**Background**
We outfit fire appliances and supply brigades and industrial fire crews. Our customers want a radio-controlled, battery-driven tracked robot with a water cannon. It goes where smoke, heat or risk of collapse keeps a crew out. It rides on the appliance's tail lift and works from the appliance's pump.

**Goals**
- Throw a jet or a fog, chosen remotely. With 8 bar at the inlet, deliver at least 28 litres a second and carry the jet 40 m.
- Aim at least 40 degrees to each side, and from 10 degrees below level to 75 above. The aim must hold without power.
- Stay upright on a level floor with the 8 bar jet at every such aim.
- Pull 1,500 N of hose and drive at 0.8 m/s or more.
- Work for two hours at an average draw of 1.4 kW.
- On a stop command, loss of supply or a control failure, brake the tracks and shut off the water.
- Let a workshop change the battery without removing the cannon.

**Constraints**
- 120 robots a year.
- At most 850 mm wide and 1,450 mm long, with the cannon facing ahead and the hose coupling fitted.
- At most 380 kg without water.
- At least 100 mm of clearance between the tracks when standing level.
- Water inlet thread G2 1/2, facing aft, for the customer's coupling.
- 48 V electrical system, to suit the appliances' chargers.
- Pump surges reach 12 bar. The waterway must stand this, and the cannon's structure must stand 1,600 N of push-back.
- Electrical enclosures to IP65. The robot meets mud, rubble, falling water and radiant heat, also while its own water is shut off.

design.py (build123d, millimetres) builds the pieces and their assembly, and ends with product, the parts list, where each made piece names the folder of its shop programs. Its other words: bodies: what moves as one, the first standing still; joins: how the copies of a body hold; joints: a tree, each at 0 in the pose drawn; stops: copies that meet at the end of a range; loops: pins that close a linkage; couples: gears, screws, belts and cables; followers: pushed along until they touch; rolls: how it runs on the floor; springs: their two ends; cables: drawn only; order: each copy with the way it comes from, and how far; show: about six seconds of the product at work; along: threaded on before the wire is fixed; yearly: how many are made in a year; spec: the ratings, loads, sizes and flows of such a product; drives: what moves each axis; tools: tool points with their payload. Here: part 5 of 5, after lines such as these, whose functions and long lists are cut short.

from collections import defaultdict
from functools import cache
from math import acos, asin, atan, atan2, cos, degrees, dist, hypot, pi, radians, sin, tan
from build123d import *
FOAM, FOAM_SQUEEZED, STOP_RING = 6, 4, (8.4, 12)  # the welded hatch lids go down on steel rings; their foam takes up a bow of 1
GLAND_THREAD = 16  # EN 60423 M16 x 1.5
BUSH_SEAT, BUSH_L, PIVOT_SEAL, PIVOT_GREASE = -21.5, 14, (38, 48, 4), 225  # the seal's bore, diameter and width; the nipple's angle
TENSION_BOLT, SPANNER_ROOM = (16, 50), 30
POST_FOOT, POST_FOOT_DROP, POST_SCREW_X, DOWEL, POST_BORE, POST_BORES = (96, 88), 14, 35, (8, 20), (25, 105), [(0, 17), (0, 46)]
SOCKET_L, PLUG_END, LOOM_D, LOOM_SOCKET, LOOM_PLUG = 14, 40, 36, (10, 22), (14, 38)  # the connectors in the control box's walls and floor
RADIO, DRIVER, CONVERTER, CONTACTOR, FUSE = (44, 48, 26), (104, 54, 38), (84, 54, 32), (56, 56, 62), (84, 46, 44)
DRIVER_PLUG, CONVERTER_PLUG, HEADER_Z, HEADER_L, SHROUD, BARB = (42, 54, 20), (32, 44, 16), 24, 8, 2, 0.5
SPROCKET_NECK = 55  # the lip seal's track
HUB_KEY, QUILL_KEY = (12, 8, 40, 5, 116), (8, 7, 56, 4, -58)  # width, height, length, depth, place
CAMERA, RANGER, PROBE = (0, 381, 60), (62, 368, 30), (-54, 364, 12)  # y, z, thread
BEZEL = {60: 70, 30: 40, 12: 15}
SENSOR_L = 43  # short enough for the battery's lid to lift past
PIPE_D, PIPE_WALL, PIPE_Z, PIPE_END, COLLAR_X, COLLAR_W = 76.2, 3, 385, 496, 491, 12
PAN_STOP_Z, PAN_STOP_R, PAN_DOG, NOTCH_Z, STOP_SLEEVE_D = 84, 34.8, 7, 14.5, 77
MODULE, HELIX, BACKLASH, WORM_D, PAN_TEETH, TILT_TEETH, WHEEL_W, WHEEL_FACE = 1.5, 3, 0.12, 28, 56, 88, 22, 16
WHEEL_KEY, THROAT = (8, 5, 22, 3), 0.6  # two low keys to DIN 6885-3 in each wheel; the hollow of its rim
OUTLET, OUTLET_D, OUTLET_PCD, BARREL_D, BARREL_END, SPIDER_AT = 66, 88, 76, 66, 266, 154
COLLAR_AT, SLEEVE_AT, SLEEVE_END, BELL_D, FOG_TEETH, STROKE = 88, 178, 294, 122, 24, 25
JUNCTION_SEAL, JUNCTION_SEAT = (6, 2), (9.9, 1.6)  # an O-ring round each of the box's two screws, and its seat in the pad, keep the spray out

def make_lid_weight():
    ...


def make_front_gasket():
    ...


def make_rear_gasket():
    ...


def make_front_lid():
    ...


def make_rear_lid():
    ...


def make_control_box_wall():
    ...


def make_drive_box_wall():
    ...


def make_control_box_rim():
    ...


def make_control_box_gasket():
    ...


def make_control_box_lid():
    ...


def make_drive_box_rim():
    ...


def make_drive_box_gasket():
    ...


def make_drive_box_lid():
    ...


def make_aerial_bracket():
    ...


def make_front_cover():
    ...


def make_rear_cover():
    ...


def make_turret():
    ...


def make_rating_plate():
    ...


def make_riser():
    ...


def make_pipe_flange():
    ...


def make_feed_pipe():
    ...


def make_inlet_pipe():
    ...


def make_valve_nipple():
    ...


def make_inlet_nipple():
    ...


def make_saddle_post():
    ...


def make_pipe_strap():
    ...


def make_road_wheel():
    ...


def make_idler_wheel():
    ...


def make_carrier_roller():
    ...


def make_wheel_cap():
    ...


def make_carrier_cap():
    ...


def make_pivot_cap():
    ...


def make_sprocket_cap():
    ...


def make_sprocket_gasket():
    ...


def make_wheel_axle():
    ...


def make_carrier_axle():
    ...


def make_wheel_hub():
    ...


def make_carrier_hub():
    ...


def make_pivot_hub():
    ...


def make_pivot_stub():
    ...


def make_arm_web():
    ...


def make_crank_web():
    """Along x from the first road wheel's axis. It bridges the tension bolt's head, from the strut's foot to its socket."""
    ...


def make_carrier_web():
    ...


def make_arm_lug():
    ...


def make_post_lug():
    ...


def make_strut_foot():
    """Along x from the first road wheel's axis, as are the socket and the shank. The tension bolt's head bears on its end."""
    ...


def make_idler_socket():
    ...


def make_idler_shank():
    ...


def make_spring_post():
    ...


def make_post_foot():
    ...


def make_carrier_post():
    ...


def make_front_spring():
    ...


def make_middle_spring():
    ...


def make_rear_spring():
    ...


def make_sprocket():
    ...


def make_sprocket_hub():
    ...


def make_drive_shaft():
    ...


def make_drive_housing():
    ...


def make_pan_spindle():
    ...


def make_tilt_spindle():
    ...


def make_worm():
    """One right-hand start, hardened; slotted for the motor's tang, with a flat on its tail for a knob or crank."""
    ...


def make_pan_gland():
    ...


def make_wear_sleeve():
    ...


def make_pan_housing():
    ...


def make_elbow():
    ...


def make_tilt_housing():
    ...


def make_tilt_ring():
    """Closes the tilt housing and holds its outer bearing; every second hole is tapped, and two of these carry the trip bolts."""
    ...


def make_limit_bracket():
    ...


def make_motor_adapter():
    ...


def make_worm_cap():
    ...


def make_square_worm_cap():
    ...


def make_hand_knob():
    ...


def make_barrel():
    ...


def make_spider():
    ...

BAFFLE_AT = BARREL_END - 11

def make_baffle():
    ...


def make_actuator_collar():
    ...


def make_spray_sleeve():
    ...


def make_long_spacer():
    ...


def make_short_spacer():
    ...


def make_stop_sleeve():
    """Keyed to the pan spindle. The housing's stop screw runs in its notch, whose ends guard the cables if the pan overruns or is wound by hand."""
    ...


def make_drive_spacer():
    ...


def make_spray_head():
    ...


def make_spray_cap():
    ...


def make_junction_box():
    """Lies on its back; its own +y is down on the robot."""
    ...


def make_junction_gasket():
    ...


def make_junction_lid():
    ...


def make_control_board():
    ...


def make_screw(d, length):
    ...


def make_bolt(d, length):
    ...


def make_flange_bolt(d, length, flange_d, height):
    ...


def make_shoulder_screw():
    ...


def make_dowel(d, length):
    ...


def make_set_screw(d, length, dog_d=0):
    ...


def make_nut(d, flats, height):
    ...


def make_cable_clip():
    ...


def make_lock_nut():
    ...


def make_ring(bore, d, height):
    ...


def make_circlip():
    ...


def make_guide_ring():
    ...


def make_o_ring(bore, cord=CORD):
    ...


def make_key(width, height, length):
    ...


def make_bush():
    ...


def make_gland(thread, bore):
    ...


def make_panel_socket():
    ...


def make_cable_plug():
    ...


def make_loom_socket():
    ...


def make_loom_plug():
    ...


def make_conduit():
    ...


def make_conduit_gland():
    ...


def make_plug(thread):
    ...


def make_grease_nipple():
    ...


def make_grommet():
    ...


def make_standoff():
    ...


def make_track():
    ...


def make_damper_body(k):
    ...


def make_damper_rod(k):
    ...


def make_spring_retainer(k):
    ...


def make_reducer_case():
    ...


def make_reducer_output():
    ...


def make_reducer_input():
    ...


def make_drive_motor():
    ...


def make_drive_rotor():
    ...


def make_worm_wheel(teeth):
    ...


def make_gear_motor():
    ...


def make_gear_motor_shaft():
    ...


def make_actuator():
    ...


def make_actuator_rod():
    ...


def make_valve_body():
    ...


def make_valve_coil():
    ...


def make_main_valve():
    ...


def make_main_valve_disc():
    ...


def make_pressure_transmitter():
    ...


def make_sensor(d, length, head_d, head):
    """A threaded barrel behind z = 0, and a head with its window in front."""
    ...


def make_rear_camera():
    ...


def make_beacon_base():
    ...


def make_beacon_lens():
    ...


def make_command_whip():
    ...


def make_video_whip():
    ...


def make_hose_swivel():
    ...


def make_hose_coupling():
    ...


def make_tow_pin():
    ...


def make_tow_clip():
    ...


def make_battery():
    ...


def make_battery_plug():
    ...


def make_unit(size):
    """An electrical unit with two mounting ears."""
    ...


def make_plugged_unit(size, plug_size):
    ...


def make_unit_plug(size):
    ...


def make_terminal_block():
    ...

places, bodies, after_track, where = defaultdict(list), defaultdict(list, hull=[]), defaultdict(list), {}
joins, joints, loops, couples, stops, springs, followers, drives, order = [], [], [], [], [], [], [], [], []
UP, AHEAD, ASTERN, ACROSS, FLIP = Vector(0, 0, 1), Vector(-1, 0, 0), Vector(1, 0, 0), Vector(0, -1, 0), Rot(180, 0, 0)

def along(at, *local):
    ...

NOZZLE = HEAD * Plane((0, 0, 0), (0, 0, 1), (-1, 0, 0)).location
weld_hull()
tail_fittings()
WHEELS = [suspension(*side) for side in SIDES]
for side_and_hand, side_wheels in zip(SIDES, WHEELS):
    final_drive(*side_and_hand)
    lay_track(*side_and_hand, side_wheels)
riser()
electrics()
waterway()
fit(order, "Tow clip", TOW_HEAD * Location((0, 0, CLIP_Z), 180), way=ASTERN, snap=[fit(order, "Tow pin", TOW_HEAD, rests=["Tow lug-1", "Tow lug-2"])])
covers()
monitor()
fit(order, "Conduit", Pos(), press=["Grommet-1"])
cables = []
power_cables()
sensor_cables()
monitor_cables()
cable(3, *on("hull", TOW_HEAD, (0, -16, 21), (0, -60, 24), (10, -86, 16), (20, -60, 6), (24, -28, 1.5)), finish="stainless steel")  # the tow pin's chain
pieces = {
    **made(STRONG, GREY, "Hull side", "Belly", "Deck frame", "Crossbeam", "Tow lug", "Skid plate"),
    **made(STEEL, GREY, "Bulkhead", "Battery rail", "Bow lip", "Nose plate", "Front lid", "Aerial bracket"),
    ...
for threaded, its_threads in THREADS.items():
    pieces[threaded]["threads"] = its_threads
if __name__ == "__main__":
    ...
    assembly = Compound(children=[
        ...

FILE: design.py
        *[at * make_unit(CONTACTOR) for at in places["Contactor"]],  # Contactor
        *[at * make_screw(4, 8) for at in places["Screw M4x8"]],  # Screw M4x8
        *[at * make_unit(FUSE) for at in places["Fuse holder"]],  # Fuse holder
        *[at * make_crank_web() for at in places["Crank web"]],  # Crank web
        *[at * make_pivot_hub() for at in places["Pivot hub"]],  # Pivot hub
        *[at * make_strut_foot() for at in places["Strut foot"]],  # Strut foot
        *[at * make_idler_socket() for at in places["Idler socket"]],  # Idler socket
        *[at * make_wheel_hub() for at in places["Wheel hub"]],  # Wheel hub
        *[at * make_arm_lug() for at in places["Arm lug"]],  # Arm lug
        *[at * make_bush() for at in places["Bush"]],  # Bush
        *[at * make_ring(*PIVOT_SEAL) for at in places["Pivot seal"]],  # Pivot seal
        *[at * make_damper_body(0) for at in places["Front damper body"]],  # Front damper body
        *[at * make_damper_body(1) for at in places["Damper body"]],  # Damper body
        *[at * make_damper_body(2) for at in places["Rear damper body"]],  # Rear damper body
        *[at * make_damper_rod(0) for at in places["Front damper rod"]],  # Front damper rod
        *[at * make_damper_rod(1) for at in places["Damper rod"]],  # Damper rod
        *[at * make_damper_rod(2) for at in places["Rear damper rod"]],  # Rear damper rod
        *[at * make_front_spring() for at in places["Front spring"]],  # Front spring
        *[at * make_spring_retainer(0) for at in places["Front spring retainer"]],  # Front spring retainer
        *[at * make_spring_retainer(1) for at in places["Spring retainer"]],  # Spring retainer
        *[at * make_spring_retainer(2) for at in places["Rear spring retainer"]],  # Rear spring retainer
        *[at * make_shoulder_screw() for at in places["Shoulder screw"]],  # Shoulder screw
        *[at * make_lock_nut() for at in places["Lock nut M8"]],  # Lock nut M8
        *[at * make_idler_shank() for at in places["Idler shank"]],  # Idler shank
        *[at * make_bolt(*TENSION_BOLT) for at in places["Tension bolt"]],  # Tension bolt
        *[at * make_wheel_axle() for at in places["Wheel axle"]],  # Wheel axle
        *[at * make_ring(20, 28.6, 14) for at in places["Bearing 6204 inner"]],  # Bearing 6204 inner
        *[at * make_ring(28.7, 47, 14) for at in places["Bearing 6204 outer"]],  # Bearing 6204 outer
        *[at * make_idler_wheel() for at in places["Idler wheel"]],  # Idler wheel
        *[at * make_flange_bolt(10, 20, 22.3, 9.2) for at in places["Wheel bolt"]],  # Wheel bolt
        *[at * make_wheel_cap() for at in places["Wheel cap"]],  # Wheel cap
        *[at * make_screw(4, 20) for at in places["Screw M4x20"]],  # Screw M4x20
        *[at * make_set_screw(8, 12, 5.5) for at in places["Guide screw"]],  # Guide screw
        *[at * make_road_wheel() for at in places["Road wheel"]],  # Road wheel
        *[at * make_o_ring(38) for at in places["O-ring 38"]],  # O-ring 38
        *[at * make_pivot_stub() for at in places["Pivot stub"]],  # Pivot stub
        *[at * make_screw(8, 20) for at in places["Screw M8x20"]],  # Screw M8x20
        *[at * make_ring(13, 37, 3) for at in places["Washer M12"]],  # Washer M12
        *[at * make_bolt(12, 20) for at in places["Bolt M12x20"]],  # Bolt M12x20
        *[at * make_pivot_cap() for at in places["Pivot cap"]],  # Pivot cap
        *[at * make_arm_web() for at in places["Arm web"]],  # Arm web
        *[at * make_middle_spring() for at in places["Middle spring"]],  # Middle spring
        *[at * make_rear_spring() for at in places["Rear spring"]],  # Rear spring
        *[at * make_post_foot() for at in places["Post foot"]],  # Post foot
        *[at * make_spring_post() for at in places["Spring post"]],  # Spring post
        *[at * make_dowel(*DOWEL) for at in places["Dowel"]],  # Dowel
        *[at * make_post_lug() for at in places["Post lug"]],  # Post lug
        *[at * make_screw(10, 25) for at in places["Sealing screw M10x25"]],  # Sealing screw M10x25
        *[at * make_carrier_post() for at in places["Carrier post"]],  # Carrier post
        *[at * make_carrier_web() for at in places["Carrier web"]],  # Carrier web
        *[at * make_carrier_hub() for at in places["Carrier hub"]],  # Carrier hub
        *[at * make_carrier_axle() for at in places["Carrier axle"]],  # Carrier axle
        *[at * make_ring(20, 28.4, 9) for at in places["Bearing 61904 inner"]],  # Bearing 61904 inner
        *[at * make_ring(28.5, 37, 9) for at in places["Bearing 61904 outer"]],  # Bearing 61904 outer
        *[at * make_carrier_roller() for at in places["Carrier roller"]],  # Carrier roller
        *[at * make_carrier_cap() for at in places["Carrier cap"]],  # Carrier cap
        *[at * make_reducer_case() for at in places["Reducer case"]],  # Reducer case
        *[at * make_reducer_output() for at in places["Reducer output"]],  # Reducer output
        *[at * make_reducer_input() for at in places["Reducer input"]],  # Reducer input
        *[at * make_drive_motor() for at in places["Drive motor"]],  # Drive motor
        *[at * make_drive_rotor() for at in places["Drive rotor"]],  # Drive rotor
        *[at * make_screw(8, 25) for at in places["Screw M8x25"]],  # Screw M8x25
        *[at * make_drive_housing() for at in places["Drive housing"]],  # Drive housing
        *[at * make_ring(40, 53, 18) for at in places["Bearing 6208 inner"]],  # Bearing 6208 inner
        *[at * make_ring(53.1, 80, 18) for at in places["Bearing 6208 outer"]],  # Bearing 6208 outer
        *[at * make_ring(SPROCKET_NECK, 80, 8) for at in places["Lip seal"]],  # Lip seal
        *[at * make_drive_spacer() for at in places["Drive spacer"]],  # Drive spacer
        *[at * make_drive_shaft() for at in places["Drive shaft"]],  # Drive shaft
        *[at * make_key(*HUB_KEY[:3]) for at in places["Hub key"]],  # Hub key
        *[at * make_key(*QUILL_KEY[:3]) for at in places["Quill key"]],  # Quill key
        *[at * make_o_ring(130) for at in places["O-ring 130"]],  # O-ring 130
        *[at * make_screw(8, 20) for at in places["Sealing screw M8x20"]],  # Sealing screw M8x20
        *[at * make_screw(8, 35) for at in places["Sealing screw M8x35"]],  # Sealing screw M8x35
        *[at * make_sprocket_hub() for at in places["Sprocket hub"]],  # Sprocket hub
        *[at * make_sprocket() for at in places["Sprocket"]],  # Sprocket
        *[at * make_ring(15, 46, 5) for at in places["Washer M14"]],  # Washer M14
        *[at * make_bolt(14, 25) for at in places["Bolt M14x25"]],  # Bolt M14x25
        *[at * make_sprocket_gasket() for at in places["Sprocket gasket"]],  # Sprocket gasket
        *[at * make_sprocket_cap() for at in places["Sprocket cap"]],  # Sprocket cap
        *[at * make_track() for at in places["Track"]],  # Track
        *[at * make_battery() for at in places["Battery"]],  # Battery
        *[at * make_battery_plug() for at in places["Battery plug"]],  # Battery plug
        *[at * make_screw(8, 16) for at in places["Screw M8x16"]],  # Screw M8x16
        *[at * make_front_gasket() for at in places["Front gasket"]],  # Front gasket
        *[at * make_ring(*STOP_RING, FOAM_SQUEEZED) for at in places["Stop ring"]],  # Stop ring
        *[at * make_front_lid() for at in places["Front lid"]],  # Front lid
        *[at * make_control_box_wall() for at in places["Control box wall"]],  # Control box wall
        *[at * make_control_box_rim() for at in places["Control box rim"]],  # Control box rim
        *[at * make_bolt(8, 18) for at in places["Bolt M8x18"]],  # Bolt M8x18
        *[at * make_lid_weight() for at in places["Lid weight"]],  # Lid weight
        *[at * make_rear_gasket() for at in places["Rear gasket"]],  # Rear gasket
        *[at * make_rear_lid() for at in places["Rear lid"]],  # Rear lid
        *[at * make_drive_box_wall() for at in places["Drive box wall"]],  # Drive box wall
        *[at * make_drive_box_rim() for at in places["Drive box rim"]],  # Drive box rim
        *[at * make_saddle_post() for at in places["Saddle post"]],  # Saddle post
        *[at * make_loom_socket() for at in places["Loom socket"]],  # Loom socket
        *[at * make_nut(LOOM_D, 42, 5) for at in places["Panel nut M36"]],  # Panel nut M36
        *[at * make_loom_plug() for at in places["Loom plug"]],  # Loom plug
        *[at * make_panel_socket() for at in places["Panel socket"]],  # Panel socket
        *[at * make_cable_plug() for at in places["Cable plug"]],  # Cable plug
        *[at * make_plug(GLAND_THREAD) for at in places["Blanking plug"]],  # Blanking plug
        *[at * make_panel_socket() for at in places["Aerial socket"]],  # Aerial socket
        *[at * make_cable_plug() for at in places["Aerial plug"]],  # Aerial plug
        *[at * make_standoff() for at in places["Standoff"]],  # Standoff
        *[at * make_control_board() for at in places["Control board"]],  # Control board
        *[at * make_screw(3, 6) for at in places["Screw M3x6"]],  # Screw M3x6
        *[at * make_unit(RADIO) for at in places["Command radio"]],  # Command radio
        *[at * make_plugged_unit(DRIVER, DRIVER_PLUG) for at in places["Motor driver"]],  # Motor driver
        *[at * make_unit_plug(DRIVER_PLUG) for at in places["Driver plug"]],  # Driver plug
        *[at * make_unit_plug(CONVERTER_PLUG) for at in places["Converter plug"]],  # Converter plug
        *[at * make_plugged_unit(CONVERTER, CONVERTER_PLUG) for at in places["Converter 24 V"]],  # Converter 24 V
        *[at * make_drive_box_gasket() for at in places["Drive box gasket"]],  # Drive box gasket
        *[at * make_drive_box_lid() for at in places["Drive box lid"]],  # Drive box lid
        *[at * make_aerial_bracket() for at in places["Aerial bracket"]],  # Aerial bracket
        *[at * make_screw(5, 12) for at in places["Screw M5x12"]],  # Screw M5x12
        *[at * make_unit(RADIO) for at in places["Video radio"]],  # Video radio
        *[at * make_plugged_unit(CONVERTER, CONVERTER_PLUG) for at in places["Converter 12 V"]],  # Converter 12 V
        *[at * make_control_box_gasket() for at in places["Control box gasket"]],  # Control box gasket
        *[at * make_control_box_lid() for at in places["Control box lid"]],  # Control box lid
        *[at * make_tow_pin() for at in places["Tow pin"]],  # Tow pin
        *[at * make_tow_clip() for at in places["Tow clip"]],  # Tow clip
        *[at * make_riser() for at in places["Riser"]],  # Riser
        *[at * make_feed_pipe() for at in places["Feed pipe"]],  # Feed pipe
        *[at * make_pipe_flange() for at in places["Pipe flange"]],  # Pipe flange
        *[at * make_o_ring(82) for at in places["O-ring 82"]],  # O-ring 82
        *[at * make_valve_nipple() for at in places["Valve nipple"]],  # Valve nipple
        *[at * make_main_valve() for at in places["Main valve"]],  # Main valve
        *[at * make_main_valve_disc() for at in places["Main valve disc"]],  # Main valve disc
        *[at * make_inlet_pipe() for at in places["Inlet pipe"]],  # Inlet pipe
        *[at * make_inlet_nipple() for at in places["Inlet nipple"]],  # Inlet nipple
        *[at * make_pressure_transmitter() for at in places["Pressure transmitter"]],  # Pressure transmitter
        *[at * make_plug(10) for at in places["Drain plug"]],  # Drain plug
        *[at * make_pipe_strap() for at in places["Pipe strap"]],  # Pipe strap
        *[at * make_screw(10, 25) for at in places["Screw M10x25"]],  # Screw M10x25
        *[at * make_bolt(6, 20) for at in places["Bolt M6x20"]],  # Bolt M6x20
        *[at * make_hose_swivel() for at in places["Hose swivel"]],  # Hose swivel
        *[at * make_bolt(10, 12) for at in places["Bolt M10x12"]],  # Bolt M10x12
        *[at * make_hose_coupling() for at in places["Hose coupling"]],  # Hose coupling
        *[at * make_sensor(CAMERA[2], SENSOR_L, BEZEL[60], 6) for at in places["Front camera"]],  # Front camera
        *[at * make_ring(0, 40.8, 1) for at in places["Front camera window"]],  # Front camera window
        *[at * make_nut(60, 68, 6) for at in places["Panel nut M60"]],  # Panel nut M60
        *[at * make_sensor(RANGER[2], SENSOR_L, BEZEL[30], 25) for at in places["Range sensor"]],  # Range sensor
        *[at * make_ring(0, 20.4, 2) for at in places["Range sensor window"]],  # Range sensor window
        *[at * make_nut(30, 36, 5) for at in places["Panel nut M30"]],  # Panel nut M30
        *[at * make_sensor(PROBE[2], SENSOR_L, BEZEL[12], 13) for at in places["Heat probe"]],  # Heat probe
        *[at * make_nut(12, 17, 4) for at in places["Panel nut M12"]],  # Panel nut M12
        *[at * make_front_cover() for at in places["Front cover"]],  # Front cover
        *[at * make_flange_bolt(6, 10, 14.2, 6.6) for at in places["Cover bolt"]],  # Cover bolt
        *[at * make_turret() for at in places["Turret"]],  # Turret
        *[at * make_beacon_base() for at in places["Beacon base"]],  # Beacon base
        *[at * make_beacon_lens() for at in places["Beacon lens"]],  # Beacon lens
        *[at * make_rear_camera() for at in places["Rear camera"]],  # Rear camera
        *[at * make_ring(0, 40.8, 1) for at in places["Rear camera window"]],  # Rear camera window
        *[at * make_screw(5, 16) for at in places["Screw M5x16"]],  # Screw M5x16
        *[at * make_rear_cover() for at in places["Rear cover"]],  # Rear cover
        *[at * make_grommet() for at in places["Grommet"]],  # Grommet
        *[at * make_rating_plate() for at in places["Rating plate"]],  # Rating plate
        *[at * make_command_whip() for at in places["Command whip"]],  # Command whip
        *[at * make_video_whip() for at in places["Video whip"]],  # Video whip
        *[at * make_pan_spindle() for at in places["Pan spindle"]],  # Pan spindle
        *[at * make_pan_gland() for at in places["Pan gland"]],  # Pan gland
        *[at * make_ring(60, 68.9, 10) for at in places["Bearing 61812 inner"]],  # Bearing 61812 inner
        *[at * make_ring(69, 78, 10) for at in places["Bearing 61812 outer"]],  # Bearing 61812 outer
        *[at * make_key(*WHEEL_KEY[:3]) for at in places["Wheel key"]],  # Wheel key
        *[at * make_worm_wheel(PAN_TEETH) for at in places["Pan wheel"]],  # Pan wheel
        *[at * make_stop_sleeve() for at in places["Stop sleeve"]],  # Stop sleeve
        *[at * make_circlip() for at in places["Circlip"]],  # Circlip
        *[at * make_o_ring(55) for at in places["O-ring 55"]],  # O-ring 55
        *[at * make_pan_housing() for at in places["Pan housing"]],  # Pan housing
        *[at * make_wear_sleeve() for at in places["Wear sleeve"]],  # Wear sleeve
        *[at * make_set_screw(10, 16, PAN_DOG) for at in places["Stop screw"]],  # Stop screw
        *[at * make_worm() for at in places["Worm"]],  # Worm
        *[at * make_ring(15, 20.4, 9) for at in places["Bearing 7002 inner"]],  # Bearing 7002 inner
        *[at * make_ring(20.5, 32, 9) for at in places["Bearing 7002 outer"]],  # Bearing 7002 outer
        *[at * make_worm_cap() for at in places["Worm cap"]],  # Worm cap
        *[at * make_square_worm_cap() for at in places["Square worm cap"]],  # Square worm cap
        *[at * make_ring(12, 26, 7) for at in places["Worm seal"]],  # Worm seal
        *[at * make_screw(4, 12) for at in places["Screw M4x12"]],  # Screw M4x12
        *[at * make_motor_adapter() for at in places["Black motor adapter"]],  # Black motor adapter
        *[at * make_gear_motor() for at in places["Gear motor"]],  # Gear motor
        *[at * make_gear_motor_shaft() for at in places["Gear motor shaft"]],  # Gear motor shaft
        *[at * make_grease_nipple() for at in places["Grease nipple"]],  # Grease nipple
        *[at * make_hand_knob() for at in places["Hand knob"]],  # Hand knob
        *[at * make_set_screw(5, 8) for at in places["Set screw M5x8"]],  # Set screw M5x8
        *[at * make_o_ring(65) for at in places["O-ring 65"]],  # O-ring 65
        *[at * make_elbow() for at in places["Elbow"]],  # Elbow
        *[at * make_screw(5, 20) for at in places["Screw M5x20"]],  # Screw M5x20
        *[at * make_tilt_spindle() for at in places["Tilt spindle"]],  # Tilt spindle
        *[at * make_o_ring(111) for at in places["O-ring 111"]],  # O-ring 111
        *[at * make_tilt_ring() for at in places["Tilt ring"]],  # Tilt ring
        *[at * make_worm_wheel(TILT_TEETH) for at in places["Tilt wheel"]],  # Tilt wheel
        *[at * make_tilt_housing() for at in places["Tilt housing"]],  # Tilt housing
        *[at * make_bolt(5, 6) for at in places["Bolt M5x6"]],  # Bolt M5x6
        *[at * make_set_screw(8, 10) for at in places["Set screw M8x10"]],  # Set screw M8x10
        *[at * make_motor_adapter() for at in places["Motor adapter"]],  # Motor adapter
        *[at * make_screw(6, 20) for at in places["Screw M6x20"]],  # Screw M6x20
        *[at * make_ring(6.4, 10.5, 3) for at in places["Spacer washer"]],  # Spacer washer
        *[at * make_limit_bracket() for at in places["Limit bracket"]],  # Limit bracket
        *[at * make_screw(6, 25) for at in places["Screw M6x25"]],  # Screw M6x25
        *[at * make_sensor(12, 52, 12, 10) for at in places["Limit switch"]],  # Limit switch
        *[at * make_barrel() for at in places["Barrel"]],  # Barrel
        *[at * make_spider() for at in places["Spider"]],  # Spider
        *[at * make_ring(0, 10, -130) for at in places["Baffle stem"]],  # Baffle stem
        *[at * make_nut(10, 16, 5) for at in places["Thin nut M10"]],  # Thin nut M10
        *[at * make_baffle() for at in places["Baffle"]],  # Baffle
        *[at * make_actuator_collar() for at in places["Actuator collar"]],  # Actuator collar
        *[at * make_set_screw(8, 12) for at in places["Set screw M8x12"]],  # Set screw M8x12
        *[at * make_o_ring(61) for at in places["O-ring 61"]],  # O-ring 61
        *[at * make_guide_ring() for at in places["Guide ring"]],  # Guide ring
        *[at * make_spray_sleeve() for at in places["Spray sleeve"]],  # Spray sleeve
        *[at * make_long_spacer() for at in places["Long spacer"]],  # Long spacer
        *[at * make_short_spacer() for at in places["Short spacer"]],  # Short spacer
        *[at * make_actuator() for at in places["Actuator"]],  # Actuator
        *[at * make_actuator_rod() for at in places["Actuator rod"]],  # Actuator rod
        *[at * make_screw(6, 50) for at in places["Screw M6x50"]],  # Screw M6x50
        *[at * make_screw(6, 35) for at in places["Screw M6x35"]],  # Screw M6x35
        *[at * make_o_ring(*JUNCTION_SEAL) for at in places["O-ring 6"]],  # O-ring 6
        *[at * make_junction_box() for at in places["Junction box"]],  # Junction box
        *[at * make_gland(12, 7.2) for at in places["Gland M12"]],  # Gland M12
        *[at * make_cable_clip() for at in places["Cable clip"]],  # Cable clip
        *[at * make_conduit_gland() for at in places["Conduit gland"]],  # Conduit gland
        *[at * make_terminal_block() for at in places["Terminal block"]],  # Terminal block
        *[at * make_junction_gasket() for at in places["Junction gasket"]],  # Junction gasket
        *[at * make_junction_lid() for at in places["Junction lid"]],  # Junction lid
        *[at * make_valve_body() for at in places["Valve body"]],  # Valve body
        *[at * make_valve_coil() for at in places["Valve coil"]],  # Valve coil
        *[at * make_spray_head() for at in places["Spray head"]],  # Spray head
        *[at * make_spray_cap() for at in places["Spray cap"]],  # Spray cap
        *[at * make_conduit() for at in places["Conduit"]],  # Conduit
    ])

MUZZLE = (NOZZLE * Pos(0, 0, BARREL_END)).position

product = {
    "name": "Tracked firefighting robot with water monitor",
    "yearly": 120,
    "pieces": pieces,
    "bodies": bodies,
    "joins": joins,
    "joints": joints,
    "loops": loops,
    "couples": couples,
    "stops": stops,
    "springs": springs,
    "followers": followers,
    "drives": drives,
    "cables": cables,
    "order": order,
    "rolls": {"along": AHEAD, "wheels": [[name, discs[1]] for side in WHEELS for name, discs in side[1:4]], "driven_by": "left middle wheel"},
    "tools": [{"on": "Barrel-1", "at": MUZZLE, "payload_kg": 2}],  # the water in the head; the jet's recoil stands under loads
    "show": [
        {"light": True, "seconds": 1.5},
        {"move": {"pan": 50, "tilt": -30, "main valve": 40}, "seconds": 1.4},
        {"move": {"spray": STROKE, "tilt": 20, "main valve": 0}, "seconds": 1.3},
        {"move": {"left sprocket": 200, "right sprocket": 200}, "seconds": 0.9},
    ],
    "spec": {
        "grams": 342000,
        "size": [1280, 740, None],
        "volts": 48, "watts": 1400, "run_hours": 2, "ip": 65,
        "mates": [["Inlet nipple-1", "G2 1/2"]],
        # The nozzle is a ring of 1,100 mm2, as much as a bore of 38; bore here is the clear width past the spider and stem
        "flows": [{"of": "water", "bar": 8, "in": [COLLAR_X + 280, 0, PIPE_Z], "out": (NOZZLE * Pos(16, 0, BAFFLE_AT)).position, "open": {"main valve": 0}, "shut": {"main valve": 90}, "bore": 12}],
        # On a level floor the weight alone holds the rated 8 bar jet at every aim, with the main valve wide open. For a reserve, and against higher pressure,
        # hose drag and slopes, the board trims the valve and the drives' pull by the riser's pressure, the tilt encoder, the drivers' currents and its tilt sensor.
        # The full drawbar pull is towed with the hose strapped to the jaw, which lies lower. A surge that outruns the valve rocks the robot back onto the
        # rear run of its tracks, and at a low aim could carry it right over; the tilt sensor stops the drives and lets the valve's spring shut it
        "loads": [{"on": "Barrel-1", "newtons": 1600, "way": -along(NOZZLE), "at": MUZZLE}, {"on": "Hose coupling-1", "newtons": 1500, "way": ASTERN}, {"in": "Elbow-1", "bar": 12}, {"in": "Feed pipe-1", "bar": 12}],
    },
}
